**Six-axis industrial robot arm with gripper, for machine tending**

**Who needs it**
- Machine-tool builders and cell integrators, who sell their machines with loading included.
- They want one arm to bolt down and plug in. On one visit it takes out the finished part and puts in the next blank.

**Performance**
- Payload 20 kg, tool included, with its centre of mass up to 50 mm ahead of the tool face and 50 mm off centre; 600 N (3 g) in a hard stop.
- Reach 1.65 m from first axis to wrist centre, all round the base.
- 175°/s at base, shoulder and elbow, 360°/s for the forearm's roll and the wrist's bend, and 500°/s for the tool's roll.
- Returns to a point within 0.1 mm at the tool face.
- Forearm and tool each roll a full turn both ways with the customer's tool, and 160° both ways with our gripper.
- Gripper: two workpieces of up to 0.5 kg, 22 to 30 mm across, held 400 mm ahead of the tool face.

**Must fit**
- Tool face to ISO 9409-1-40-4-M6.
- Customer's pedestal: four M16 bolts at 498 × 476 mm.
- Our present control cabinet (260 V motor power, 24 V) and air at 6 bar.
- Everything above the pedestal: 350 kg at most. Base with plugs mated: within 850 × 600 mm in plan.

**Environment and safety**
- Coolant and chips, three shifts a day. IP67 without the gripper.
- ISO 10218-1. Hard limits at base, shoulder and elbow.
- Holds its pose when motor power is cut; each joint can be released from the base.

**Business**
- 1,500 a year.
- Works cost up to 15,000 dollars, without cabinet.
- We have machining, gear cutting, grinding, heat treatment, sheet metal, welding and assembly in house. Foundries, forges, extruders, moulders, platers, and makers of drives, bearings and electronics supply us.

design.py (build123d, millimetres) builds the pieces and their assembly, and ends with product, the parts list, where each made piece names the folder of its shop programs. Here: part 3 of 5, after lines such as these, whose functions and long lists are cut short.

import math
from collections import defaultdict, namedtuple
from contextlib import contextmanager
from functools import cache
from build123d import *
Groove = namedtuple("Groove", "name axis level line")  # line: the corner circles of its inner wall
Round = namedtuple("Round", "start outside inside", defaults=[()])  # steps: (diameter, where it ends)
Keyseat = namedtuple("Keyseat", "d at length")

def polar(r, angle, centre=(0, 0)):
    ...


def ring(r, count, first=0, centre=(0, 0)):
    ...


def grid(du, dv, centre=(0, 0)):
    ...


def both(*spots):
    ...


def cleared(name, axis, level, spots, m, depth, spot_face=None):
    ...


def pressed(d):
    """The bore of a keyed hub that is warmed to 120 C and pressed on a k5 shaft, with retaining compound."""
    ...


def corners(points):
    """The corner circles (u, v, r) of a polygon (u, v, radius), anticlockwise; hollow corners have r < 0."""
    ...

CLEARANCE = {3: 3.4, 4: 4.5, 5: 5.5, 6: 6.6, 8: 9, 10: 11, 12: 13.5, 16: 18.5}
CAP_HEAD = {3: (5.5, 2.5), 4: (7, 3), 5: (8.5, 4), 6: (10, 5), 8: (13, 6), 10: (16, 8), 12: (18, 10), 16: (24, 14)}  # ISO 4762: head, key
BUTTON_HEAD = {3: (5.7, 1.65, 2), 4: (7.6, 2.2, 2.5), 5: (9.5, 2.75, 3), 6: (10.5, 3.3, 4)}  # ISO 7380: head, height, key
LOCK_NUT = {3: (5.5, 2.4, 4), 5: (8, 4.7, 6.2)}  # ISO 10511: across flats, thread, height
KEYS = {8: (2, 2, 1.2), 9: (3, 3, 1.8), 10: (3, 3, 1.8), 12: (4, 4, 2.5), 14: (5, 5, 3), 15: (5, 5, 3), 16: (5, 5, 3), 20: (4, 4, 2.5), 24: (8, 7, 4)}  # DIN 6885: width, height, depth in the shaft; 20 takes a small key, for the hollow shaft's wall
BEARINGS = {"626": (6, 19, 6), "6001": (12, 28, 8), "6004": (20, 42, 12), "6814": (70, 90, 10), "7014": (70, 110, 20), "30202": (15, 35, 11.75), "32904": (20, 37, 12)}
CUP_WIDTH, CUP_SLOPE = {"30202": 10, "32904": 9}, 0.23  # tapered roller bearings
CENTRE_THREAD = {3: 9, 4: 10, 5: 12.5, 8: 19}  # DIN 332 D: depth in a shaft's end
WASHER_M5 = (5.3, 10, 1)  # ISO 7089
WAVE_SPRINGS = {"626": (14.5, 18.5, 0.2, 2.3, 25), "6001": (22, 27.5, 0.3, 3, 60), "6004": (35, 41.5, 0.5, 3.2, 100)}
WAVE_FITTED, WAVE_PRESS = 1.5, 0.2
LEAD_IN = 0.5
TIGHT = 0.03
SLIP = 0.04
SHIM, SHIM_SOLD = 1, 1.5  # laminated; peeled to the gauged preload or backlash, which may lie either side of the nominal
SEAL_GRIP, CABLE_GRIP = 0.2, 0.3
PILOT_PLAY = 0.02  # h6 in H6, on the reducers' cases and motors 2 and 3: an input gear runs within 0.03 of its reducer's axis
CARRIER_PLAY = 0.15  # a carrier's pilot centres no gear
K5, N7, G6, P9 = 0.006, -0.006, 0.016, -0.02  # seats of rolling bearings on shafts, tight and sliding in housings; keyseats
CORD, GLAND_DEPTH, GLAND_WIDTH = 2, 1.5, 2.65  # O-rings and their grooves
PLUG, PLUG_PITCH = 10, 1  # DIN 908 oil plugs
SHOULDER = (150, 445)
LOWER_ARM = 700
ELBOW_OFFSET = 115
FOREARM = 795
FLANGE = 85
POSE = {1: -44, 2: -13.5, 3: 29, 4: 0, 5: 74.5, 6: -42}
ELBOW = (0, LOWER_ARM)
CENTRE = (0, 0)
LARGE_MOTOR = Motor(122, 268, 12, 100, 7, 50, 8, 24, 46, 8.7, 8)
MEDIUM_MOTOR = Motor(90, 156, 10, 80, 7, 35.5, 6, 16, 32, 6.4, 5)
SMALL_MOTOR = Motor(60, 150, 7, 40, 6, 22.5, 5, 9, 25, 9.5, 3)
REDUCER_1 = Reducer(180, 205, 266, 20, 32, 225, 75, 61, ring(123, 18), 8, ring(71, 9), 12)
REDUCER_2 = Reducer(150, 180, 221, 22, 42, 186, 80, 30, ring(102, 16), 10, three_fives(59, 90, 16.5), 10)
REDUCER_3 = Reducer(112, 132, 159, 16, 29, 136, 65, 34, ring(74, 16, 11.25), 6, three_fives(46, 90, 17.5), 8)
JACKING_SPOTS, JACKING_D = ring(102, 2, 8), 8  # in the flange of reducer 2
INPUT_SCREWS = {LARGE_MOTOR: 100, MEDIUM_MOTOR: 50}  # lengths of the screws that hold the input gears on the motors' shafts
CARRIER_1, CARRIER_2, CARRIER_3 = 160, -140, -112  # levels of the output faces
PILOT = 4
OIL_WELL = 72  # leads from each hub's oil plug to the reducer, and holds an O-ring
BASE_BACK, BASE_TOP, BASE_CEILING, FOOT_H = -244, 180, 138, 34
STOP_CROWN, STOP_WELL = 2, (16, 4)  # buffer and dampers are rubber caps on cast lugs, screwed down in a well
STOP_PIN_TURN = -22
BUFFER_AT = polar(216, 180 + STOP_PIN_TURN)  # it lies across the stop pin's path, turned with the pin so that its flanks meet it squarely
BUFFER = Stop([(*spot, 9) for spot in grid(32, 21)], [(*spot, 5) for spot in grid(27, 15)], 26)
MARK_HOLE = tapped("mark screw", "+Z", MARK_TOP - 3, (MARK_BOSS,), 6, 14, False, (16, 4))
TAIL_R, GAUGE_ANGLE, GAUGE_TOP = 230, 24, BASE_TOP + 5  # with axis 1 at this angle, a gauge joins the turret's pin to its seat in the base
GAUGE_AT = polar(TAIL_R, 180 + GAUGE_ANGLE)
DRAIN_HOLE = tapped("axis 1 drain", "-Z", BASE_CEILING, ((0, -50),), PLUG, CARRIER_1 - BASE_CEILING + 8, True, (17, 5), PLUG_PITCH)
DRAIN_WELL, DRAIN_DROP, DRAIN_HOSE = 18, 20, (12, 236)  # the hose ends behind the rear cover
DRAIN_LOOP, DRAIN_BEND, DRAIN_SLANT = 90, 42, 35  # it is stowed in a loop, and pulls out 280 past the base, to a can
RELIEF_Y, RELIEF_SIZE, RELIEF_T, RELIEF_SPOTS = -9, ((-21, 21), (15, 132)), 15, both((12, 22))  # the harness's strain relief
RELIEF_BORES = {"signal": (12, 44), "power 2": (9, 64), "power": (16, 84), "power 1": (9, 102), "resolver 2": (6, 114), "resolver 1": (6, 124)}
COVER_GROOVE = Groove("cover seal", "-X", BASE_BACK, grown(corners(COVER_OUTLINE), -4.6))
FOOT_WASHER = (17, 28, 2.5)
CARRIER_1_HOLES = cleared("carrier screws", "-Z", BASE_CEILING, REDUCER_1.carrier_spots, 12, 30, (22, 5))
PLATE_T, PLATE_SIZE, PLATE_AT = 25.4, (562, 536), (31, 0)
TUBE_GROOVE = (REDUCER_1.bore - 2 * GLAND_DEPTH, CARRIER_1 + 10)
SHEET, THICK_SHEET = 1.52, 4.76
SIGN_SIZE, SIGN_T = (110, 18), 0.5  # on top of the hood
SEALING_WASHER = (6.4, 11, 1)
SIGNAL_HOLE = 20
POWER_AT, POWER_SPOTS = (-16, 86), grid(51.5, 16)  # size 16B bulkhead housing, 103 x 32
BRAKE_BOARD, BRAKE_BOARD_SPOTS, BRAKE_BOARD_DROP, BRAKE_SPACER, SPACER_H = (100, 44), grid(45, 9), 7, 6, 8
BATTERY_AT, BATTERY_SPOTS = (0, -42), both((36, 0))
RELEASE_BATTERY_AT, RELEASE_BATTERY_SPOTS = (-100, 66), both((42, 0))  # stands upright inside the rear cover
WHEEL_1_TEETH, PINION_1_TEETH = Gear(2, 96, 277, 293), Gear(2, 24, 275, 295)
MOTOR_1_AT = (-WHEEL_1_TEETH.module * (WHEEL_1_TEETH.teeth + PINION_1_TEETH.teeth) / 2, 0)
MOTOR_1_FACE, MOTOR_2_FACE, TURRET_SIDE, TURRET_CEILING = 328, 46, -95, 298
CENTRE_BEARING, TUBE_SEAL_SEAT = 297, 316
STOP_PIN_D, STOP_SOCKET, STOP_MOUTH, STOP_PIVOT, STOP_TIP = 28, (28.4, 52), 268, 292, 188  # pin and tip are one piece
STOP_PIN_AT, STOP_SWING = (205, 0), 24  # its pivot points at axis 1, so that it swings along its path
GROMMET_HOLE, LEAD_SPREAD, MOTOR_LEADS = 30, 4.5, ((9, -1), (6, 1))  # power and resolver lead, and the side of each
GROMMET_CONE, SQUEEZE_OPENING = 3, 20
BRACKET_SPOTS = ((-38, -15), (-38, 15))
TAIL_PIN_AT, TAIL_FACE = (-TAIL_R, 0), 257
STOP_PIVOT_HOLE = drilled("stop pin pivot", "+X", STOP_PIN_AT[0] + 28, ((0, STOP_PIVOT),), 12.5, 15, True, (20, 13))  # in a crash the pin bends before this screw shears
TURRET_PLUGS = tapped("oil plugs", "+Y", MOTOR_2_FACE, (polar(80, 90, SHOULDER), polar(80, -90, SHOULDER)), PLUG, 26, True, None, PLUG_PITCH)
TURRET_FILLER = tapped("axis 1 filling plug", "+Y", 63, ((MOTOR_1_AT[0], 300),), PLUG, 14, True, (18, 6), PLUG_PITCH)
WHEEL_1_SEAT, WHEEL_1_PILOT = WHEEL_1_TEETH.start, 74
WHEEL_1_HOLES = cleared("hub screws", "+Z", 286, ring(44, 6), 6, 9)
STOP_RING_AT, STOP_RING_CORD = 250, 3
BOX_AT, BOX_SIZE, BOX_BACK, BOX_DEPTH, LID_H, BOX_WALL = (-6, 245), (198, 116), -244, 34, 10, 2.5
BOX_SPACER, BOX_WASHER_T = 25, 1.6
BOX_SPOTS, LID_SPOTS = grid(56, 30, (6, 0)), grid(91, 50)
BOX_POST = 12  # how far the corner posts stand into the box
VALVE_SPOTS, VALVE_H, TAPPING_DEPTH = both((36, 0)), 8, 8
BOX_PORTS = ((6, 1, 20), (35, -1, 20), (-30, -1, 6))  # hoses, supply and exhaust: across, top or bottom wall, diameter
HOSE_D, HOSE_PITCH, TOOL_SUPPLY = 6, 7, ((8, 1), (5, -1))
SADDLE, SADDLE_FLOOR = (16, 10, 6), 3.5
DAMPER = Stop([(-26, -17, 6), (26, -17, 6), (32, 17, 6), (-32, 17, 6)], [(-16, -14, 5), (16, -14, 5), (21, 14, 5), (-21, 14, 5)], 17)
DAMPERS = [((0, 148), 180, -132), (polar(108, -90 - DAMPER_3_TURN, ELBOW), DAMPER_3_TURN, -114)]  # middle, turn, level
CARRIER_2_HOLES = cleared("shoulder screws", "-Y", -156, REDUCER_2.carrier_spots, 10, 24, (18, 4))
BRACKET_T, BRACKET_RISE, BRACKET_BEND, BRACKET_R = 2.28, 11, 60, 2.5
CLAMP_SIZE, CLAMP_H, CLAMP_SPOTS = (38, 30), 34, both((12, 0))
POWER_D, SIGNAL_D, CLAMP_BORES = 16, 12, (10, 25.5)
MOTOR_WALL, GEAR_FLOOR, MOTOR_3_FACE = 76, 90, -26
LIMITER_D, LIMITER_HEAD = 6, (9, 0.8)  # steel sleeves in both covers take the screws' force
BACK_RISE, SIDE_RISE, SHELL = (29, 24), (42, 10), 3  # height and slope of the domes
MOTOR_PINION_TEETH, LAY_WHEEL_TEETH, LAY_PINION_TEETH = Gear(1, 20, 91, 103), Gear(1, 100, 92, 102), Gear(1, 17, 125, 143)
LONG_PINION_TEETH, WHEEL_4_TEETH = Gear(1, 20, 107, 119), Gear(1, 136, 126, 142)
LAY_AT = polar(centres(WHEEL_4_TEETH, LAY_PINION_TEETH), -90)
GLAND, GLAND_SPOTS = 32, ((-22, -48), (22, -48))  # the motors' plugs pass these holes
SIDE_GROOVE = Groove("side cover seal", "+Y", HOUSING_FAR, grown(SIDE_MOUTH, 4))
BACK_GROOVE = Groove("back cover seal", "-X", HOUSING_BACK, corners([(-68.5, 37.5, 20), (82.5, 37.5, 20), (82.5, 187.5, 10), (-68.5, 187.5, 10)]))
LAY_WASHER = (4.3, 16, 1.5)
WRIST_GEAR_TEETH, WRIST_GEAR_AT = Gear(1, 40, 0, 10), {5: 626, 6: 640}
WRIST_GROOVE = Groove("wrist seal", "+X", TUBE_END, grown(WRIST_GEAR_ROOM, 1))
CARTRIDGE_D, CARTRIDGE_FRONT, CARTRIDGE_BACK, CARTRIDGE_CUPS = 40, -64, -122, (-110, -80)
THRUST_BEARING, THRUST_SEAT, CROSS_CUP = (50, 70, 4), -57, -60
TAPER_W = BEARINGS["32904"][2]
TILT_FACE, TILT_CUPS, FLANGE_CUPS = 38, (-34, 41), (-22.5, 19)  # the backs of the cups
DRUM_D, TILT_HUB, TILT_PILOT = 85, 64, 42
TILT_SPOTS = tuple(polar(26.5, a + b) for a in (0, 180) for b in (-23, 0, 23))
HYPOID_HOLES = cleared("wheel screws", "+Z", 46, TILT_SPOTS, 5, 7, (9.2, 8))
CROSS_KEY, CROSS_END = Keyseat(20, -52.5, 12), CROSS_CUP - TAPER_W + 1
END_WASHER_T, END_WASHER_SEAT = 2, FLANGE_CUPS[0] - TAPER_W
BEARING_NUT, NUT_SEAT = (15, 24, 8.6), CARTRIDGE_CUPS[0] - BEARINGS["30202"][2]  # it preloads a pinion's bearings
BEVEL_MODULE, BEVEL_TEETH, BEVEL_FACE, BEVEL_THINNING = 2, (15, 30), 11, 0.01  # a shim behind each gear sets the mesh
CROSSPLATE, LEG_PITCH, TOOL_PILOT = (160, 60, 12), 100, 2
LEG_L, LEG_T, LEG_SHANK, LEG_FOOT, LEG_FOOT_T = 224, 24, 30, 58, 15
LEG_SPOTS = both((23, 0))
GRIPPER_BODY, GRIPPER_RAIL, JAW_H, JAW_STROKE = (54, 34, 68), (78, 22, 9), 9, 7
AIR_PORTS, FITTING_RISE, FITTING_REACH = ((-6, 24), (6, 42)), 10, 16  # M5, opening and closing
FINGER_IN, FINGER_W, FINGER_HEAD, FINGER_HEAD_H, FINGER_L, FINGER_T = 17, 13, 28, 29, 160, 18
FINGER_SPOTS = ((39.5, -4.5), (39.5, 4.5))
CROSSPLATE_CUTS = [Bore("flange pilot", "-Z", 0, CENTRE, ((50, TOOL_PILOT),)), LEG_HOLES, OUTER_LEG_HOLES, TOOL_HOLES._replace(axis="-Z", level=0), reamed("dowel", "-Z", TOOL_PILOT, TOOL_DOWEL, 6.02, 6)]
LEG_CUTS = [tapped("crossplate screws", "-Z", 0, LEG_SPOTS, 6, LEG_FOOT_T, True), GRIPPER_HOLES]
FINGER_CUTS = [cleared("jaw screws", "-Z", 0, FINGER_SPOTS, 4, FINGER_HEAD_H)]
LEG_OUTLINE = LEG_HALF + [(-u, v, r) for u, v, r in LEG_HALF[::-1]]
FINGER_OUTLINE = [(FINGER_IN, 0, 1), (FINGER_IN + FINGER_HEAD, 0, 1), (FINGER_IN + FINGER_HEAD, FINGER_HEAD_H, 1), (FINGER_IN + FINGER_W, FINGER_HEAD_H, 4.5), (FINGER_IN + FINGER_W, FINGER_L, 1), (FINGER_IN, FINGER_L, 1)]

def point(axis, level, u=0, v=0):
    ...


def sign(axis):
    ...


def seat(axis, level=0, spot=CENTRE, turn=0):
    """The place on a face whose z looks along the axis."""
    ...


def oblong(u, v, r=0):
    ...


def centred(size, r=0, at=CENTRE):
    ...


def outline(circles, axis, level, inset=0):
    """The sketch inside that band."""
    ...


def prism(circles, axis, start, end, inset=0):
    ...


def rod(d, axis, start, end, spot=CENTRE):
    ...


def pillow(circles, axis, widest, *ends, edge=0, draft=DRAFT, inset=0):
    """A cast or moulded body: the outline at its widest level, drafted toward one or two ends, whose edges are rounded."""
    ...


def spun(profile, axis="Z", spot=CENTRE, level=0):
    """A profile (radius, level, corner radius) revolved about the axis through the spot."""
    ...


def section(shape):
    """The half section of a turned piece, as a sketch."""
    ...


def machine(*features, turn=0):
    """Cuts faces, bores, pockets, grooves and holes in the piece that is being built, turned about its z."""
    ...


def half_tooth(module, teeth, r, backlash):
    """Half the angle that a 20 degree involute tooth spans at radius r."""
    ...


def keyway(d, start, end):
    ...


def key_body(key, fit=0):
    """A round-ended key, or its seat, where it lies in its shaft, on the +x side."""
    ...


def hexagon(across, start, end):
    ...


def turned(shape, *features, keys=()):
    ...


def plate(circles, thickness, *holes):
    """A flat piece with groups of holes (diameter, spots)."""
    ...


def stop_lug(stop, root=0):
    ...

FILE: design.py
def box_room(depth):
    """The inside of the valve box or its lid, less the corner posts."""
    x, y = (size / 2 - BOX_WALL for size in BOX_SIZE)
    post = [(x, y - BOX_POST, BOX_WALL), (x - BOX_POST, y - BOX_POST, 6), (x - BOX_POST, y, BOX_WALL)]
    line = [(a * u, b * v, r) for a, b in grid(1, 1) for u, v, r in post[:: a * b]]
    return pillow(corners(line), "Z", 0, depth - BOX_WALL, edge=BOX_WALL / 2, draft=1.5)


@cache
def valve_box_room():
    floor = BOX_DEPTH - BOX_WALL
    with BuildPart() as room:
        add(box_room(BOX_DEPTH))
        add([pillow([(*spot, 3.8)], "Z", floor + 1, floor - VALVE_H, draft=1) for spot in VALVE_SPOTS], mode=Mode.SUBTRACT)
        fillet(room.edges(Select.NEW), BOX_WALL / 4)
        add([rod(2.7, "Z", floor - VALVE_H, floor, spot) for spot in VALVE_SPOTS])
        add([rod(2.7, "Z", 0, TAPPING_DEPTH, spot) for spot in LID_SPOTS])
    return room.part


@cache
def moulded_valve_box():
    with BuildPart() as box:
        add(pillow(centred(BOX_SIZE, 6), "Z", 0, BOX_DEPTH, edge=1.5, draft=1.5))
        add(valve_box_room(), mode=Mode.SUBTRACT)
        add([pillow([(*spot, 5.4)], "Z", BOX_DEPTH, BOX_WALL, draft=1) - pillow([(*spot, 3.5)], "Z", BOX_WALL, TAPPING_DEPTH + 2, draft=1) for spot in LID_SPOTS], mode=Mode.SUBTRACT)
        add([rod(CLEARANCE[6], "Z", BOX_DEPTH - BOX_WALL, BOX_DEPTH, spot) for spot in BOX_SPOTS], mode=Mode.SUBTRACT)
    return box.part


def make_valve_box():
    with BuildPart() as box:
        add(moulded_valve_box())
        add([rod(d, "Y", -wall * BOX_SIZE[1] / 3, -wall * BOX_SIZE[1], (x, BOX_DEPTH / 2)) for x, wall, d in BOX_PORTS], mode=Mode.SUBTRACT)
    return box.part


def make_valve_box_lid():
    with BuildPart() as lid:
        add(pillow(centred(BOX_SIZE, 6), "Z", 0, LID_H, edge=2, draft=1.5))
        add(box_room(LID_H), mode=Mode.SUBTRACT)
        add([pillow([(*spot, 4)], "Z", LID_H, BOX_WALL, draft=1.5) for spot in LID_SPOTS], mode=Mode.SUBTRACT)
        add([rod(3.9, "Z", 0, BOX_WALL, spot) for spot in LID_SPOTS], mode=Mode.SUBTRACT)
    return lid.part


def cap_room(stop):
    with BuildPart() as room:
        add(stop_lug(stop))
        add(rod(STOP_WELL[0], "Z", stop.height - STOP_WELL[1], stop.height), mode=Mode.SUBTRACT)
    return room.part


def stop_cap(stop):
    top = stop.height + STOP_CROWN
    with BuildPart() as cap:
        add(pillow(corners(stop.cap), "Z", 0, top, edge=stop.cap[0][2] / 2.5, draft=1))
        add(cap_room(stop), mode=Mode.SUBTRACT)
        machine(cleared("screw", "+Z", top - STOP_WELL[1], (CENTRE,), 6, STOP_CROWN, (12, STOP_WELL[1])))
    return cap.part


def make_buffer():
    return stop_cap(BUFFER)


@cache
def make_damper():
    return stop_cap(DAMPER)


# ================================================================ gripper
def make_crossplate():
    with BuildPart() as crossplate:
        extrude(outline(centred(CROSSPLATE[:2], 2), "Z", 0), CROSSPLATE[2], dir=(0, 0, 1))
        machine(*CROSSPLATE_CUTS)
    return crossplate.part


@cache
def make_gripper_leg():
    with BuildPart() as leg:
        extrude(outline(corners(LEG_OUTLINE), "Y", -LEG_T / 2), LEG_T, dir=(0, 1, 0))
        machine(*LEG_CUTS)
    return leg.part


@cache
def make_finger():
    with BuildPart() as finger:
        extrude(outline(corners(FINGER_OUTLINE), "Y", -FINGER_T / 2), FINGER_T, dir=(0, 1, 0))
        machine(*FINGER_CUTS)
    return finger.part


# ================================================================ standard parts
def tube(bore, d, start, end):
    return spun([(bore / 2, start), (d / 2, start), (d / 2, end), (bore / 2, end)])


def o_ring_groove(d, middle):
    return tube(d - 2 * GLAND_DEPTH, d + 1, middle - GLAND_WIDTH / 2, middle + GLAND_WIDTH / 2)


def shank(d, length):
    tip = min(0.12 * d, 0.6)
    return [(0, -length), (d / 2 - tip, -length), (d / 2, tip - length), (d / 2, 0)]


@cache
def make_screw(d, length):
    head, key = CAP_HEAD[d]
    with BuildPart() as screw:
        add(spun(shank(d, length) + [(head / 2, 0), (head / 2, 0.9 * d), (head / 2 - 0.1 * d, d), (0, d)]))
        add(hexagon(key, 0.45 * d, d), mode=Mode.SUBTRACT)
    return screw.part


@cache
def make_button_screw(d, length):
    head, high, key = BUTTON_HEAD[d]
    with BuildPart() as screw:
        add(spun(shank(d, length) + [(head / 2, 0), (head / 2, 0.15 * high), (0.4 * head, 0.65 * high, d / 2), (0.22 * head, high), (0, high)]))
        add(hexagon(key, 0.4 * high, high), mode=Mode.SUBTRACT)
    return screw.part


@cache
def hexagon_bolt(length):
    with BuildPart() as bolt:
        add(spun(shank(5, length) + [(0, 0)]))
        add(hexagon(8, 0, 3.5))
    return bolt.part


def make_clamp_bolt():
    return hexagon_bolt(45)


def make_bush_bolt():
    return hexagon_bolt(16)


def make_bush_washer():
    return tube(*WASHER_M5[:2], 0, WASHER_M5[2])


@cache
def make_tapping_screw():
    return spun([(0, -9.5), (0.35, -9.5), (1.75, -6.7), (1.75, 0), (3.3, 0), (3.3, 1.7), (2.25, 2.9), (1.6, 2.9), (0, 1.3)])


@cache
def make_dowel(d, length):
    return turned(Round(0, ((d, length),)))


@cache
def make_key(width, height, length):
    return prism([(0, s * (length - width) / 2, width / 2) for s in (-1, 1)], "X", 0, height)


def raceway(number, play=0):
    """Where the rings of a ball bearing part. An outer ring that slides in its seat is held by its balls, in the inner ring's groove."""
    bore, d, width = BEARINGS[number]
    r = bore / 2 + 0.16 * (d - bore) + play
    groove = [(r, 0.2 * width), (r - width / 7, 0.35 * width), (r - width / 7, 0.65 * width), (r, 0.8 * width)] if number in WAVE_SPRINGS else []
    return [(r, 0), *groove, (r, width)]


@cache
def make_inner_ring(number):
    """A tapered bearing's cone carries the rollers, and widens along z."""
    bore, d, width = BEARINGS[number]
    if number in CUP_WIDTH:
        r, rollers = (bore + d) / 4 - 0.05, width - 1.5
        return spun([(bore / 2, 0), (r, 0), (r + CUP_SLOPE * rollers, rollers), (r, rollers), (r, width), (bore / 2, width)])
    return spun([(bore / 2, 0), *raceway(number), (bore / 2, width)])


@cache
def make_outer_ring(number):
    bore, d, width = BEARINGS[number]
    if cup := CUP_WIDTH.get(number):
        return spun([((bore + d) / 4, 0), (d / 2, 0), (d / 2, cup), ((bore + d) / 4 + CUP_SLOPE * cup, cup)])
    return spun([(d / 2, width), *raceway(number, 0.05)[::-1], (d / 2, 0)])


def make_wave_spring(number):
    """Three waves, from its seat on z = 0 to a little way into the ring that it presses."""
    bore, d, t, free, _ = WAVE_SPRINGS[number]
    rise = WAVE_FITTED + WAVE_PRESS - t
    strips = [Rot(0, 0, a) * outline(oblong((bore / 2 - 1, d / 2 + 3), (z, z + t)), "Y", 0) for a, z in ((0, 0), (6, 0), (30, rise / 2), (54, rise), (66, rise), (90, rise / 2), (114, 0), (120, 0))]
    with BuildPart() as spring:
        wave = loft(strips, ruled=True, mode=Mode.PRIVATE)
        add([Rot(0, 0, 120 * k) * wave for k in range(3)])
        add(tube(bore, d, -1, free), mode=Mode.INTERSECT)
    return spring.part


def make_thrust_bearing():
    return tube(*THRUST_BEARING[:2], 0, THRUST_BEARING[2])


@cache
def make_lip_seal(bore, d, width):
    """Form A of DIN 3760; its open side looks along z, at the oil."""
    r, rim, k = bore / 2, (d + SEAL_GRIP) / 2, min((d - bore) / 8, 1)
    return spun([(r + 0.8 * k, 0), (rim, 0), (rim, width), (rim - 1.2 * k, width), (rim - 1.2 * k, 1.6 * k), (r + 2 * k, 1.6 * k), (r + 2 * k, width - k), (r + 0.5 * k, width - k), (r - 0.2 * k, width - 2 * k)])


@cache
def make_o_ring(bore):
    with BuildPart() as seal:
        Torus((bore + CORD) / 2, CORD / 2)
    return seal.part


def make_stop_pin_ring():
    with BuildPart() as band:
        Torus((STOP_PIN_D + STOP_RING_CORD) / 2 - SEAL_GRIP, STOP_RING_CORD / 2)
    return band.part


def groove_path(groove):
    return outline(groove.line, "Z", 0, -GLAND_WIDTH / 2).outer_wire()


def laid_o_ring(groove):
    """An O-ring as it lies in a groove that is not round."""
    path = groove_path(groove)
    with BuildPart() as seal:
        sweep(Face(Wire.make_circle(CORD / 2, Plane(path @ 0, z_dir=path % 0))), path)
    return seal.part


def make_rear_cover_seal():
    return laid_o_ring(COVER_GROOVE)


def make_back_cover_seal():
    return laid_o_ring(BACK_GROOVE)


def make_side_cover_seal():
    return laid_o_ring(SIDE_GROOVE)


def make_wrist_seal():
    return laid_o_ring(WRIST_GROOVE)


@cache
def make_shim(bore, d):
    return tube(bore + 0.1, d, 0, SHIM)


def make_wheel_shim():
    return plate([(*CENTRE, TILT_HUB / 2)], SHIM, (TILT_PILOT + 0.1, [CENTRE]), (CLEARANCE[5], TILT_SPOTS))


@cache
def make_bearing_nut():
    bore, d, high = BEARING_NUT
    with BuildPart() as nut:
        revolve(section(Round(0, ((d, high),), ((bore, high),))), Axis.Z)
        add([prism(centred((4, 4), 0, spot), "Z", 0, high) for spot in ring(d / 2, 4)], mode=Mode.SUBTRACT)
    return nut.part


@cache
def make_lock_nut(d):
    across, threaded, high = LOCK_NUT[d]
    with BuildPart() as nut:
        add(hexagon(across, 0, threaded))
        add(spun([(0, threaded), (0.47 * across, threaded), (0.4 * across, high), (0, high)]))
        Hole(d / 2)
    return nut.part


def make_end_washer():
    return tube(6.4, 24, 0, END_WASHER_T)


def make_lay_washer():
    return tube(*LAY_WASHER[:2], 0, LAY_WASHER[2])


def make_foot_washer():
    return tube(*FOOT_WASHER[:2], 0, FOOT_WASHER[2])


def make_sealing_washer():
    return tube(*SEALING_WASHER[:2], 0, SEALING_WASHER[2])


def make_earth_terminal():
    with BuildPart() as lug:
        add(plate([(*CENTRE, 6), (0, 12, 2.5)], 1, (6.4, [CENTRE])))
        add(rod(5.6, "Y", 11, 20, (0, 3)))
    return lug.part


@cache
def make_air_fitting():
    with BuildPart() as fitting:
        add(spun(shank(5, 4) + [(2.5, 4), (4.5, 4), (4.5, FITTING_RISE + 5, 1), (0, FITTING_RISE + 5)]))
        add(hexagon(8, 0, 4))
        add(rod(10.4, "Y", -FITTING_REACH, -2, (0, FITTING_RISE)))
        add(rod(HOSE_D, "Y", -FITTING_REACH, 2, (0, FITTING_RISE)), mode=Mode.SUBTRACT)
        add(rod(2.5, "Z", -4, FITTING_RISE), mode=Mode.SUBTRACT)
    return fitting.part


def make_sealing_cap():
    return spun([(0, 8.9), (17, 8.9), (17, 0), (18.5 + SEAL_GRIP, 0), (18.5 + SEAL_GRIP, 9), (17.5, 10), (0, 10)])


@cache
def make_oil_plug():
    with BuildPart() as plug:
        add(spun(shank(PLUG, 8) + [(7, 0), (7, 3), (0, 3)]))
        add(hexagon(5, -2, 3), mode=Mode.SUBTRACT)
    return plug.part


def make_drain_hose():
    (d, end), out = DRAIN_HOSE, (0, DRAIN_DROP)
    middle, back = (polar(k * DRAIN_BEND, DRAIN_SLANT, out) for k in (1, 2))
    bend = [(DRAIN_LOOP, *out), (DRAIN_LOOP + DRAIN_BEND, *middle), (DRAIN_LOOP, *back)]
    path = Wire([Edge.make_line((-4, *out), bend[0]), Edge.make_three_point_arc(*bend), Edge.make_line(bend[2], (12 - end, *back))])
    with BuildPart() as hose:
        add(spun(shank(PLUG, 8) + [(0, 0)]))
        add(hexagon(14, 0, DRAIN_DROP + 8))
        add(seat("-X", 20 - end, back) * hexagon(17, 0, 20))
        sweep(outline([(*out, d / 2)], "X", -4), path)
        sweep(outline([(*out, d / 2 - 2)], "X", -4), path, mode=Mode.SUBTRACT)
        add(rod(7, "Z", -8, DRAIN_DROP), mode=Mode.SUBTRACT)
    return hose.part


@cache
def make_compression_limiter():
    head, thickness = LIMITER_HEAD
    with BuildPart() as limiter:
        add(tube(CLEARANCE[4], LIMITER_D + 3 * TIGHT, 0, SHELL))
        add(tube(CLEARANCE[4], head, SHELL, SHELL + thickness))
    return limiter.part


@cache
def make_standoff():
    return tube(3, 4.2, 0, SPACER_H)


@cache
def hexagon_spacer(d, across, stud, length):
    with BuildPart() as spacer:
        add(spun(shank(d, stud) + [(0, 0)]))
        add(hexagon(across, 0, length))
        add(rod(d, "Z", max(length - 2 * d, 1), length), mode=Mode.SUBTRACT)
    return spacer.part


def make_board_spacer():
    return hexagon_spacer(3, 5.5, 6, BRAKE_SPACER)


def make_box_washer():
    return tube(6.4, 18, 0, BOX_WASHER_T)


def make_box_spacer():
    return hexagon_spacer(6, 10, 10, BOX_SPACER)


def grommet(hole, wall, leads):
    """A slit grommet that grips each of its leads (diameter, spot)."""
    r = hole / 2
    with BuildPart() as plug:
        add(spun([(0, -2), (r + 1, -2), (r + 1.5, 0), (r, 0), (r, wall), (r + 3, wall), (r + 3, wall + 3, 2), (0, wall + 3)]))
        add([rod(d - CABLE_GRIP, "Z", -2, wall + 3, spot) for d, spot in leads], mode=Mode.SUBTRACT)
    return plug.part


def side_by_side(leads):
    return [(d, (side * LEAD_SPREAD, 0)) for d, side in leads]


def turret_grommet(leads):
    """A slit grommet with a cone, drawn as the squeeze plates press it: flush with the turret cover."""
    r = GROMMET_HOLE / 2
    with BuildPart() as plug:
        add(spun([(0, -2), (r + 1, -2), (r + 1.5, 0), (r, 0), (r, THICK_SHEET - GROMMET_CONE), (r + GROMMET_CONE, THICK_SHEET), (0, THICK_SHEET)]))
        add([rod(d - CABLE_GRIP, "Z", -2, THICK_SHEET, spot) for d, spot in leads], mode=Mode.SUBTRACT)
    return plug.part


def make_power_grommet():
    return turret_grommet([(POWER_D, CENTRE)])


def make_signal_grommet():
    return turret_grommet([(SIGNAL_D, CENTRE)])


def make_motor_grommet():
    return turret_grommet(side_by_side(MOTOR_LEADS))


def make_hose_grommet():
    return grommet(BOX_PORTS[0][2], BOX_WALL, [(HOSE_D, spot) for spot in grid(HOSE_PITCH / 2, HOSE_PITCH / 2)])


def make_supply_grommet():
    return grommet(BOX_PORTS[1][2], BOX_WALL, side_by_side(TOOL_SUPPLY))


def split_gland(d):
    with BuildPart() as gland:
        add(spun([(0, -9), (GLAND / 2, -9), (GLAND / 2, 7), (17.5, 7), (17.5, 26, 5), (0, 26)]))
        add(hexagon(36, 0, 4))
        add(rod(d - CABLE_GRIP, "Z", -9, 26), mode=Mode.SUBTRACT)
    return gland.part


def make_power_gland():
    return split_gland(POWER_D)


def make_signal_gland():
    return split_gland(SIGNAL_D)


def make_strain_relief():
    return plate(oblong(*RELIEF_SIZE, 3), RELIEF_T, (CLEARANCE[5], RELIEF_SPOTS), *((d - CABLE_GRIP, [(0, z)]) for d, z in RELIEF_BORES.values()))

@cache
def make_hose_saddle():
    with BuildPart() as saddle:
        add(plate(centred(SADDLE[:2], 2), SADDLE[2], (CLEARANCE[4], [CENTRE])))
        add(rod(8, "Z", SADDLE_FLOOR, SADDLE[2]), mode=Mode.SUBTRACT)
        add([prism(centred((2.6, 2), 0, spot), "Y", -SADDLE[1], SADDLE[1]) for spot in both((5.4, SADDLE_FLOOR))], mode=Mode.SUBTRACT)
    return saddle.part


@cache
def make_cable_clamp():
    with BuildPart() as clamp:
        add(pillow(centred(CLAMP_SIZE, 3), "Z", 0, CLAMP_H, edge=1.5, draft=0))
        add([rod(d - CABLE_GRIP, "Y", -CLAMP_SIZE[1], CLAMP_SIZE[1], (0, z)) for d, z in zip((POWER_D, SIGNAL_D), CLAMP_BORES)], mode=Mode.SUBTRACT)
        add([prism(centred((3, 1), 0, (s * CLAMP_SIZE[0] / 2, z)), "Y", -20, 20) for s in (-1, 1) for z in CLAMP_BORES], mode=Mode.SUBTRACT)
        with Locations(*CLAMP_SPOTS):
            Hole(CLEARANCE[5] / 2)
    return clamp.part


def make_power_connector():
    """Size 16B bulkhead housing, with the floor cable's hood latched on."""
    with BuildPart() as connector:
        add(plate(centred((113, 43), 4), 4, (CLEARANCE[4], POWER_SPOTS)))
        add(prism(centred((78, 33), 4), "Z", -22, 0))
        add(prism(centred((88, 42), 5), "Z", 4, 26))
        add(pillow(centred((90, 45), 8), "Z", 26, 66, edge=4))
        add([prism([(s * 36, 14, 6), (s * 24, 36, 5)], "Y", -26, 26) for s in (-1, 1)])
        add(hexagon(32, 66, 72))
        add(rod(30, "Z", 72, 82))
    return connector.part


def make_signal_connector():
    with BuildPart() as connector:
        add(spun([(0, -16), (8, -16), (8, -8), (SIGNAL_HOLE / 2, -8), (SIGNAL_HOLE / 2, 0), (11.5, 0), (11.5, 10), (14, 10), (14, 26), (12, 28), (11, 56), (0, 56)]))
        add(hexagon(25, 0, 5))
    return connector.part


def make_battery():
    with BuildPart() as battery:
        add(plate(centred((82, 20), 4), 2, (CLEARANCE[3], BATTERY_SPOTS)))
        add(pillow(centred((60, 32), 5), "Z", 0, 20, edge=3, draft=0))
    return battery.part


def make_release_battery():
    with BuildPart() as pack:
        add(plate(centred((94, 20), 4), 2, (CLEARANCE[3], RELEASE_BATTERY_SPOTS)))
        add(pillow(centred((74, 38), 5), "Z", 0, 38, edge=3, draft=0))
    return pack.part


def make_release_sign():
    return plate(centred(SIGN_SIZE, 2), SIGN_T)


def make_valve_block():
    with BuildPart() as valves:
        add(plate(centred((84, 44), 3), BOX_WALL, (3.9, VALVE_SPOTS)))
        add(prism(centred((56, 44), 1), "Z", BOX_WALL, 11))
        add([prism(centred((18, 62), 2, (x, 0)), "Z", 11, 27) for x in (-12, 12)])
    return valves.part


@cache
def make_gripper_body():
    wide, deep, high = GRIPPER_BODY
    with BuildPart() as body:
        add(prism(centred((wide, deep), 2), "Z", 0, high))
        add([prism(centred((4, 5), 0, spot), "Z", 0, high) for spot in grid(9, deep / 2)], mode=Mode.SUBTRACT)
        add([rod(5, "Y", -deep, deep, spot) for spot in grid(18, 8, (0, 48))], mode=Mode.SUBTRACT)
        add([rod(5, "Z", 0, 12, spot) for spot in LEG_SPOTS], mode=Mode.SUBTRACT)
        add([rod(5, "X", wide / 2 - 5, wide / 2, spot) for spot in AIR_PORTS], mode=Mode.SUBTRACT)
        add(prism(centred(GRIPPER_RAIL[:2]), "Z", high, high + GRIPPER_RAIL[2]))
        for s in (-1, 1):
            add(Pos(0, 0, high + GRIPPER_RAIL[2]) * jaw_guide(s * (FINGER_IN - JAW_STROKE), s * 35, 0.05), mode=Mode.SUBTRACT)
    return body.part


def jaw_guide(start, end, play=0):
    half = [(3 + play, 0), (3 + play, play - 3), (6 + play, play - 3), (6 + play, -6 - play)]
    return prism(corners(half + [(-y, z) for y, z in half[::-1]]), "X", start, end)


@cache
def make_gripper_jaw():
    with BuildPart() as jaw:
        add(prism(oblong((FINGER_IN, FINGER_IN + FINGER_HEAD), (-10, 10)), "Z", 0, JAW_H))
        add(jaw_guide(FINGER_IN, 35))
        add([rod(4, "Z", 1, JAW_H, spot) for spot in FINGER_SPOTS], mode=Mode.SUBTRACT)
    return jaw.part


# ================================================================ servo motors: the flange lies on z = 0, the shaft points up
def motor_rooms(motor):
    """Diameter, start and end of the rooms for stator, brake and resolver."""
    return [(round(d * motor.side), -round(a * motor.length), -round(b * motor.length)) for d, a, b in ((0.8, 0.6, 0.12), (0.7, 0.78, 0.64), (0.45, 0.93, 0.84))]


def motor_key(motor):
    return Keyseat(motor.shaft, (motor.spigot_h + motor.shaft_l + 1) / 2, motor.shaft_l - motor.spigot_h - 7)


def motor_seal(motor):
    """The bore of the O-ring in the flange's face."""
    return motor.spigot + 2


def motor_sockets(motor):
    """Where the power and the resolver lead plug in: the way that the sockets look, their level and their spots."""
    if motor is SMALL_MOTOR:
        return "-Z", -motor.length - 12, both((12, 0))
    return "-Y", -motor.side / 2 - 16, both((16, 26 - motor.length))


@cache
def make_motor_case(motor):
    half, back, spots = motor.side / 2, -motor.length, grid(motor.bolt, motor.bolt)
    flute, pilot = CAP_HEAD[motor.screw][0] / 2 + 1, (motor.spigot - PILOT_PLAY) / 2
    axis, level, sockets = motor_sockets(motor)
    with BuildPart() as case:
        add(pillow(centred((motor.side, motor.side), motor.corner), "Z", 0, back, edge=2, draft=0))
        add([prism([(x, y, flute), (x * 1.3, y * 1.3, flute / 3)], "Z", back, -motor.flange) for x, y in spots], mode=Mode.SUBTRACT)
        add([prism(centred((4 * flute, 4 * flute), flute, (x + math.copysign(0.6 * flute, x), y + math.copysign(0.6 * flute, y))), "Z", -motor.flange - 1.6 * motor.screw, -motor.flange) for x, y in spots], mode=Mode.SUBTRACT)
        add([rod(CLEARANCE[motor.screw], "Z", -motor.flange, 0, spot) for spot in spots], mode=Mode.SUBTRACT)
        if motor is LARGE_MOTOR:
            marks = [oblong((s * x - 1.5, s * x + 1.5), (-200, -16)) for x in (14, 20, 26, 32, 38) for s in (-1, 1)]
            marks += [oblong((-half, half), (z, z + 1)) for z in (-212, -242, -263)] + [centred((16, 7), 1, spot) for spot in both((26, -252), (30, -7))]
            add([Rot(0, 0, 90 * k) * prism(mark, "Y", half - 2, half + 1) for mark in marks for k in range(4)], mode=Mode.SUBTRACT)
            add([pillow([(*spot, 4)], "Z", back, back - 4, edge=1) for spot in grid(52, 30) + grid(30, 52)])
        add(spun([(0, 0), (pilot, 0), (pilot, motor.spigot_h - 1), (pilot - 1, motor.spigot_h), (0, motor.spigot_h)]))
        machine(Groove("face seal", "+Z", 0, [(*CENTRE, motor_seal(motor) / 2)]))
        add([rod(18, axis, level, level + 18, spot) for spot in sockets])
        add([rod(d, "Z", start, end) for d, start, end in motor_rooms(motor)], mode=Mode.SUBTRACT)
        add(rod(motor.shaft + 4.1, "Z", motor_rooms(motor)[2][1], motor.spigot_h), mode=Mode.SUBTRACT)
    return case.part


@cache
def make_motor_rotor(motor):
    (d, start, end), _, resolver = motor_rooms(motor)
    with BuildPart() as rotor:
        revolve(section(Round(resolver[1] + 1, ((motor.shaft + 4, start + 0.1), (round(0.65 * d) - 1, end - 0.1), (motor.shaft + 4, motor.spigot_h + 1), (motor.shaft + K5, motor.shaft_l)))), Axis.Z)
        add(key_body(motor_key(motor)))
        add(rod(motor.end_thread, "Z", motor.shaft_l - CENTRE_THREAD[motor.end_thread], motor.shaft_l), mode=Mode.SUBTRACT)
    return rotor.part


@cache
def make_motor_stator(motor):
    d, start, end = motor_rooms(motor)[0]
    return tube(round(0.65 * d), d, start, end)


@cache
def make_motor_brake(motor):
    return tube(motor.shaft + 4.4, *motor_rooms(motor)[1])


@cache
def make_motor_resolver(motor):
    return tube(motor.shaft + 4.4, *motor_rooms(motor)[2])


# ================================================================ cycloidal reducers: the output face lies on z = 0
def carrier_body(reducer, play=0):
    r, race = (reducer.carrier - CARRIER_PLAY) / 2 + play, reducer.carrier / 2 + 6 + play
    return spun([(0, -play), (r, -play), (r, 20 - play), (race, 26 - play), (race, reducer.length - 16 + play), (r, reducer.length - 10 + play), (r, reducer.length + play), (0, reducer.length + play)])


def make_reducer_case(reducer):
    with BuildPart() as case:
        revolve(section(Round(2 * PILOT, ((reducer.nose, reducer.flange_from), (reducer.flange, reducer.flange_to), (reducer.spigot - PILOT_PLAY, reducer.length)))), Axis.Z)
        add(carrier_body(reducer, 0.05), mode=Mode.SUBTRACT)
        add(o_ring_groove(reducer.spigot, reducer.flange_to + 6), mode=Mode.SUBTRACT)
        add([rod(CLEARANCE[reducer.case_screw], "Z", reducer.flange_from, reducer.flange_to, spot) for spot in reducer.case_spots], mode=Mode.SUBTRACT)
        if reducer is REDUCER_2:
            add([rod(JACKING_D, "Z", reducer.flange_from, reducer.flange_to, (u, -v)) for u, v in JACKING_SPOTS], mode=Mode.SUBTRACT)
    return case.part


def make_reducer_carrier(reducer):
    with BuildPart() as carrier:
        add(carrier_body(reducer))
        add(rod(reducer.bore, "Z", 0, reducer.length), mode=Mode.SUBTRACT)
        add([rod(reducer.carrier_screw, "Z", 0, 2 * reducer.carrier_screw, spot) for spot in reducer.carrier_spots], mode=Mode.SUBTRACT)
        if reducer is REDUCER_1:
            add([rod(80.1, "Z", 44.9, reducer.length), rod(90.1, "Z", 44.9, 60.1), rod(8, "Z", 0, reducer.length, *DRAIN_HOLE.spots)], mode=Mode.SUBTRACT)
    return carrier.part


def make_reducer_1_centre_gear():
    top, shoulder = WHEEL_1_SEAT - CARRIER_1, CENTRE_BEARING - CARRIER_1
    with BuildPart() as gear:
        revolve(section(Round(45, ((90, 60), (80, top - 14), (102, top), (WHEEL_1_PILOT - SLIP, shoulder), (70 + K5, shoulder + 10)), ((63, shoulder + 10),))), Axis.Z)
        add([rod(6, "Z", top - 13, top, spot) for spot in WHEEL_1_HOLES.spots], mode=Mode.SUBTRACT)
    return gear.part


def input_screw(motor):
    return cleared("end screw", "+Z", motor.shaft_l - 2 * motor.end_thread + INPUT_SCREWS[motor], (CENTRE,), motor.end_thread, INPUT_SCREWS[motor], (CAP_HEAD[motor.end_thread][0] + 1, 20))


def input_gear(motor, reducer, reach):
    """A reducer's input gear. It slides on the motor's keyed shaft, and a screw through its middle holds it against the shoulder."""
    start, floor = motor.spigot_h + 1, motor.shaft_l + 2
    with BuildPart() as gear:
        revolve(section(Round(start, ((motor.shaft + 16, floor + 8), (reducer.bore - 8, reach - 15), (reducer.bore - 1, reach)), ((motor.shaft + G6, floor), (0, reach)))), Axis.Z)
        add(keyway(motor.shaft, start, floor), mode=Mode.SUBTRACT)
        machine(input_screw(motor))
    return gear.part


def make_reducer_2_input_gear():
    return input_gear(LARGE_MOTOR, REDUCER_2, MOTOR_2_FACE - CARRIER_2 - 40)


def make_reducer_3_input_gear():
    return input_gear(MEDIUM_MOTOR, REDUCER_3, MOTOR_3_FACE - CARRIER_3 - 8)


# ================================================================ bought angle gears of the wrist
def hypoid_face(side):
    """The toothed face of a hypoid wheel, from its rim inward."""
    return [(47.5, side * 42.4), (34.5, side * 40.4)]


def make_hypoid_5_wheel():
    foot, pilot, cup, back = TILT_FACE + SHIM, (TILT_PILOT - SLIP) / 2, (37 + N7) / 2, TILT_CUPS[1] + TAPER_W
    with BuildPart() as wheel:
        add(spun([*hypoid_face(1), (TILT_HUB / 2, foot), (pilot, foot), (pilot, foot - 4.5), (pilot - 0.5, foot - 5), (15.5, foot - 5), (15.5, TILT_CUPS[1]), (cup, TILT_CUPS[1]), (cup, back), (47.5, back)]))
        machine(HYPOID_HOLES)
    return wheel.part


def make_hypoid_6_wheel():
    """Its hardened back is the track of the thrust bearing's needles."""
    front, track, back, bore, guide = TILT_CUPS[0] - TAPER_W, THRUST_SEAT + SHIM + THRUST_BEARING[2], CROSS_CUP + SHIM, pressed(20) / 2, THRUST_BEARING[0] / 2 - 0.2
    with BuildPart() as wheel:
        add(spun([*hypoid_face(-1), (33, -44), (19, -44), (18, front), (bore + LEAD_IN, front), (bore, front - LEAD_IN), (bore, back), (13.5, back), (13.5, track - 3), (guide, track - 3), (guide, track), (34.5, track), (36.5, -50), (47.5, -50)]))
        add(keyway(20, back, front), mode=Mode.SUBTRACT)
    return wheel.part


def pinion_key(axis):
    return Keyseat(12, WRIST_GEAR_AT[axis] - FOREARM + 4.5, 10)


def make_hypoid_pinion(axis):
    gear, head = WRIST_GEAR_AT[axis] - FOREARM, CARTRIDGE_CUPS[1] + BEARINGS["30202"][2]
    steps = ((12 + K5, gear + WRIST_GEAR_TEETH.end), (13.8, NUT_SEAT - 10), (15, NUT_SEAT + 1.5), (13.8, NUT_SEAT + 3), (15 + K5, head), (19, head + 4), (16, head + 4, 14, -45), (14, -45, 10, -30))
    return turned(Round(gear - 1.5, steps), keys=[pinion_key(axis)])


def bevel_gear(teeth, mate, hub):
    """Straight bevel teeth on a hub (radius, level); the cone's apex is the origin and the gear lies below it."""
    m = BEVEL_MODULE
    r, height = m * teeth / 2, m * mate / 2
    slant = math.hypot(r, height)
    toe, pitch_point, up = 1 - BEVEL_FACE / slant, Vector(r, 0, -height), Vector(height, 0, r) / slant
    virtual = teeth * slant / height
    flank = []
    for h in (-1.6 * m, -0.5 * m, 0, 0.45 * m, 0.85 * m):
        along, across = polar(virtual * m / 2 + h, half_tooth(m, virtual, virtual * m / 2 + h, BEVEL_THINNING))
        flank.append(pitch_point + up * (along - virtual * m / 2) + Vector(0, across, 0))
    tooth = flank + [Vector(p.X, -p.Y, p.Z) for p in flank[::-1]]
    root = pitch_point - up * 1.25 * m
    heel, nose = root * 1.01, root * (toe - 0.01)
    with BuildPart() as gear:
        add(spun([(0, nose.Z), (nose.X, nose.Z), (heel.X, heel.Z), *hub, (0, hub[-1][1])]))
        one = loft([Face(Wire.make_polygon([p * f for p in tooth])) for f in (1, toe)], ruled=True, mode=Mode.PRIVATE)
        add([Rot(0, 0, 360 * k / teeth) * one for k in range(teeth)])
    return gear.part


def journal(start, end):
    """The seat of a 32904, with its lead-in."""
    return [(10 + K5 / 2, start), (10 + K5 / 2, end + LEAD_IN), (10 - LEAD_IN, end)]


def make_bevel_pinion():
    """Its shank is the cross shaft."""
    back = TILT_CUPS[0] + SHIM
    with BuildPart() as pinion:
        add(bevel_gear(*BEVEL_TEETH, [(12.5, back), *journal(back, CROSS_END)]))
        add([key_body(CROSS_KEY, P9), rod(6, "Z", CROSS_END, CROSS_END + 12)], mode=Mode.SUBTRACT)
    return pinion.part


def make_bevel_wheel():
    """Its hub runs in the rear bearing, which holds it centred until the flange's shaft goes in."""
    bore = pressed(15) / 2
    with BuildPart() as wheel:
        add(bevel_gear(*BEVEL_TEETH[::-1], [(28.5, -18.2), (26, -19), (12.5, -19), (12.5, FLANGE_CUPS[0]), *journal(FLANGE_CUPS[0], END_WASHER_SEAT)]))
        add(rod(26, "Z", -15, 0))
        add(spun([(0, 0), (bore + LEAD_IN, 0), (bore, -LEAD_IN), (bore, -21.7), (6, -22.5), (6, END_WASHER_SEAT), (0, END_WASHER_SEAT)]), mode=Mode.SUBTRACT)
        add(keyway(15, -21, 0), mode=Mode.SUBTRACT)
    return wheel.part


TURRET = Pos(0, 0, PLATE_T)
BASE = TURRET * Rot(0, 0, -POSE[1])
STOP_FRAME = TURRET * Rot(0, 0, STOP_PIN_TURN)
LOWER = TURRET * Pos(SHOULDER[0], 0, SHOULDER[1]) * Rot(0, POSE[2], 0)
UPPER = LOWER * Pos(0, 0, LOWER_ARM) * Rot(0, POSE[3], 0)
TUBE = UPPER * Pos(0, 0, ELBOW_OFFSET)
WRIST = TUBE * Pos(FOREARM, 0, 0)
TILT = WRIST * Rot(0, POSE[5], 0)
TOOL = TILT * seat("+X", turn=POSE[6])
HAND = TOOL * Pos(0, 0, FLANGE - TOOL_PILOT)

# ================================================================ assembly, step by step
PLACES, BODIES, JOINS, STEPS = defaultdict(list), defaultdict(list), [], [[]]
SPINNERS, GROUPS = [], []


def where(frame, *xyz):
    return [round(c, 3) for c in (frame * Pos(*(xyz or (0, 0, 0)))).position]


def heading(frame, axis):
    return [round(c, 6) for c in (frame * Pos(point(axis, sign(axis)))).position - frame.position]


def step(copies, frame, axis, travel):
    STEPS[-1].append({"put": copies, "from": heading(frame, axis), "travel": travel} if STEPS[-1] else {"put": copies})


def copy_of(piece, body, place, **joins):
    PLACES[piece].append(place)
    name = f"{piece}-{len(PLACES[piece])}"
    BODIES[body].append(name)
    JOINS.extend([name, other, how] for how, other in joins.items() if other)
    return name


def put(piece, body, place, axis="+Z", travel=60, **joins):
    """One copy in a step of its own; it comes from that side of its own frame."""
    name = copy_of(piece, body, place, **joins)
    step([name], place, axis, travel)
    return name


def put_at(piece, body, frame, axis, level, spots, travel=70, **joins):
    step([copy_of(piece, body, frame * seat(axis, level, spot), **joins) for spot in spots], frame, axis, travel)


def put_in(piece, body, frame, holes):
    put_at(piece, body, frame, holes.axis, holes.level, holes.spots)


def brought_round(frame, *moves):
    """The last step's way in, from its place outward: (axis, distance) for each move."""
    STEPS[-1][-1] = {"put": STEPS[-1][-1]["put"], "path": [[round(far * c, 3) for c in heading(frame, axis)] for axis, far in moves]}


@contextmanager
def bench(name, frame, axis, travel):
    """What is put within is built aside, and then fitted as one."""
    STEPS.append([])
    yield
    GROUPS.append({"group": name, "steps": STEPS.pop()})
    step([f"@{name}"], frame, axis, travel)


def bearing(number, place, axis, turning, fixed, shaft=None, housing=None):
    rings = [copy_of(f"Bearing {number} inner ring", turning, place, press=shaft), copy_of(f"Bearing {number} outer ring", fixed, place, press=housing)]
    step(rings, place, axis, 160)
    return rings


def key(keyseat, body, frame, shaft):
    width, height, depth = KEYS[keyseat.d]
    put(f"Key {width}x{height}x{keyseat.length}", body, frame * Pos(keyseat.d / 2 - depth, 0, keyseat.at), "+X", 10, press=shaft)


def lay_seal(piece, body, frame, groove):
    place = frame * seat("+X" if groove.axis[1] == "X" else "-Y", groove.level - sign(groove.axis) * GLAND_DEPTH / 2)
    step([copy_of(piece, body, place)], frame, groove.axis, 20)


def meshed(driver, turn, driven, start, end):
    """How far a gear at end is turned, so that it meshes with the one at start."""
    line = math.degrees(math.atan2(end[1] - start[1], end[0] - start[0]))
    return (line + 180 + ((line - turn) * driver.teeth + 180) / driven.teeth) % (360 / driven.teeth)


def spins(body, on, frame, level=0):
    SPINNERS.append({"name": body, "type": "hinge", "on": on, "moves": body, "at": where(frame, 0, 0, level), "axis": heading(frame, "+Z")})


def servo(n, size, motor, link, place, screw, gear, gear_place=None, gear_from="+Z", turn=0):
    """The motor of axis n with its O-ring and four screws. The shaft's centre thread holds an input gear, or draws a warmed pinion home."""
    rotor, spun_place = f"rotor {n}", place * Rot(0, 0, turn)
    with bench(f"motor {n}", place, "-Z", 260):
        parts = [copy_of(f"{size} motor {part}", link, place) for part in ("case", "stator", "brake", "resolver")] + [copy_of(f"{size} motor rotor", rotor, spun_place)]
        step(parts, place, "+Z", 0)
        put(f"O-ring {motor_seal(motor)}x2", link, place * Pos(0, 0, -GLAND_DEPTH / 2))
        if gear_place:
            put(gear, rotor, gear_place, gear_from, press=parts[-1])
        else:
            put(gear, rotor, spun_place)
            put_at(f"Screw M{motor.end_thread}x{INPUT_SCREWS[motor]}", rotor, spun_place, "+Z", input_screw(motor).level, [CENTRE], 130)
    put_at(screw, link, place, "-Z", -motor.flange, grid(motor.bolt, motor.bolt), motor.length + 40)
    spins(rotor, link, place)


def reducer(n, sizes, place, case_link, carrier_link, screw, carrier_place):
    """A reducer with its O-ring, and the screws of its case."""
    with bench(f"reducer {n}", place, "-Z", 160):
        parts = [copy_of(f"Reducer {n} case", case_link, place), copy_of(f"Reducer {n} carrier", carrier_link, carrier_place)]
        if sizes is REDUCER_1:
            parts.append(copy_of("Reducer 1 centre gear", "centre gear", place))
        step(parts, place, "+Z", 0)
        put(f"O-ring {sizes.spigot - 3}x2", case_link, place * Pos(0, 0, sizes.flange_to + 6), travel=120)
        if sizes is REDUCER_1:
            put("Axis 1 wheel", "centre gear", TURRET)
            put_in("Screw M6x20", "centre gear", TURRET, WHEEL_1_HOLES)
            bearing("6814", TURRET * Pos(0, 0, CENTRE_BEARING), "+Z", "centre gear", "turret", parts[-1], "Turret-1")
    put_at(screw, case_link, place, "-Z", sizes.flange_from, sizes.case_spots)


def clamp_place(frame, at, turn, level):
    return frame * seat("-Y", level, at, turn)


def cable_clamp(link, place):
    with bench(f"cable clamp {len(PLACES['Cable clamp']) + 1}", place, "+Z", 60):
        put("Clamp bracket", link, place)
        put("Cable clamp", link, place * Pos(0, 0, BRACKET_RISE + BRACKET_T))
        put_at("Clamp bolt", link, place, "+Z", BRACKET_RISE + BRACKET_T + CLAMP_H, CLAMP_SPOTS)
        put_at("Lock nut M5", link, place, "-Z", BRACKET_RISE, CLAMP_SPOTS)
    put_at("Screw M6x12", link, place, "+Z", BRACKET_T, BRACKET_SPOTS)


def end_stop(name, stop, link, place, casting):
    put(name, link, place, travel=30, glue=casting)
    put_at("Button screw M6x12", link, place, "+Z", stop.height + STOP_CROWN - STOP_WELL[1], [CENTRE], 35)


def end_screw(body, frame, level):
    put("End washer", body, frame * seat("-Z", level))
    put_at("Button screw M6x12", body, frame, "-Z", level - END_WASHER_T, [CENTRE])


def build_axis_1():
    put("Base", "base", BASE)
    put("Cable tube", "base", BASE, press="Base-1")
    put(f"O-ring {TUBE_GROOVE[0]:g}x2", "base", BASE * Pos(0, 0, TUBE_GROOVE[1] + GLAND_WIDTH / 2), travel=160)
    put_at(f"O-ring {DRAIN_WELL - 2 * CORD}x2", "base", BASE, "+Z", CARRIER_1 - GLAND_DEPTH / 2, DRAIN_HOLE.spots)
    end_stop("Buffer", BUFFER, "base", BASE * seat("+Z", BASE_TOP, BUFFER_AT, STOP_PIN_TURN), "Base-1")
    put_in("Button screw M6x12", "base", BASE, MARK_HOLE)
    put_at("Screw M6x12", "base", BASE, "+Z", GAUGE_TOP, [GAUGE_AT], 30)
    with bench("turret", TURRET, "+Z", 200):
        put("Turret", "turret", TURRET)
        put("Lip seal 60x75x8", "turret", TURRET * seat("-Z", TUBE_SEAL_SEAT), travel=140, press="Turret-1")
        reducer(1, REDUCER_1, TURRET * seat("+Z", CARRIER_1), "turret", "base", "Screw M8x25", BASE * seat("+Z", CARRIER_1))
        put("Calibration pin", "turret", TURRET * Pos(*TAIL_PIN_AT), "-Z", press="Turret-1")
        put("Stop pin", "stop pin", STOP_FRAME * Pos(*STOP_PIN_AT), "-Z")
        put_in("Screw M12x60", "turret", STOP_FRAME, STOP_PIVOT_HOLE)
        put("Stop pin ring", "stop pin", STOP_FRAME * Pos(*STOP_PIN_AT, STOP_RING_AT), "-Z", 80, press="Stop pin-1")
    put_in("Screw M12x40", "base", BASE, CARRIER_1_HOLES)
    put_in("Drain hose", "base", BASE, DRAIN_HOLE)
    brought_round(BASE, ("-Z", 24), ("-X", 400))
    spins("centre gear", "turret", TURRET, CARRIER_1 + 60)
    turn = meshed(WHEEL_1_TEETH, 0, PINION_1_TEETH, CENTRE, MOTOR_1_AT)
    servo(1, "Large", LARGE_MOTOR, "turret", TURRET * seat("-Z", MOTOR_1_FACE, MOTOR_1_AT), "Screw M8x25", "Axis 1 pinion", TURRET * seat("+Z", 0, MOTOR_1_AT, turn), "-Z", -turn)
    put_in("Oil plug", "turret", TURRET, TURRET_FILLER)


def build_axis_2():
    reducer(2, REDUCER_2, TURRET * seat("+Y", CARRIER_2, SHOULDER), "turret", "lower arm", "Screw M10x35", LOWER * seat("+Y", CARRIER_2, CENTRE, 180))
    servo(2, "Large", LARGE_MOTOR, "turret", TURRET * seat("-Y", MOTOR_2_FACE, SHOULDER, -90), "Screw M8x25", "Reducer 2 input gear")
    put_in("Oil plug", "turret", TURRET, TURRET_PLUGS)
    with bench("lower arm", LOWER, "-Y", 80):
        put("Lower arm", "lower arm", LOWER)
        for at, turn, level in DAMPERS:
            end_stop("Damper", DAMPER, "lower arm", LOWER * seat("+Y", level, at, turn), "Lower arm-1")
        for level, hub in ((CARRIER_2, CENTRE), (CARRIER_3, ELBOW)):
            put(f"O-ring {OIL_WELL - 2 * CORD}x2", "lower arm", LOWER * seat("+Y", level - GLAND_DEPTH / 2, hub))
    put_in("Screw M10x30", "lower arm", LOWER, CARRIER_2_HOLES)


LAY_TURN = meshed(WHEEL_4_TEETH, 0, LAY_PINION_TEETH, CENTRE, LAY_AT)
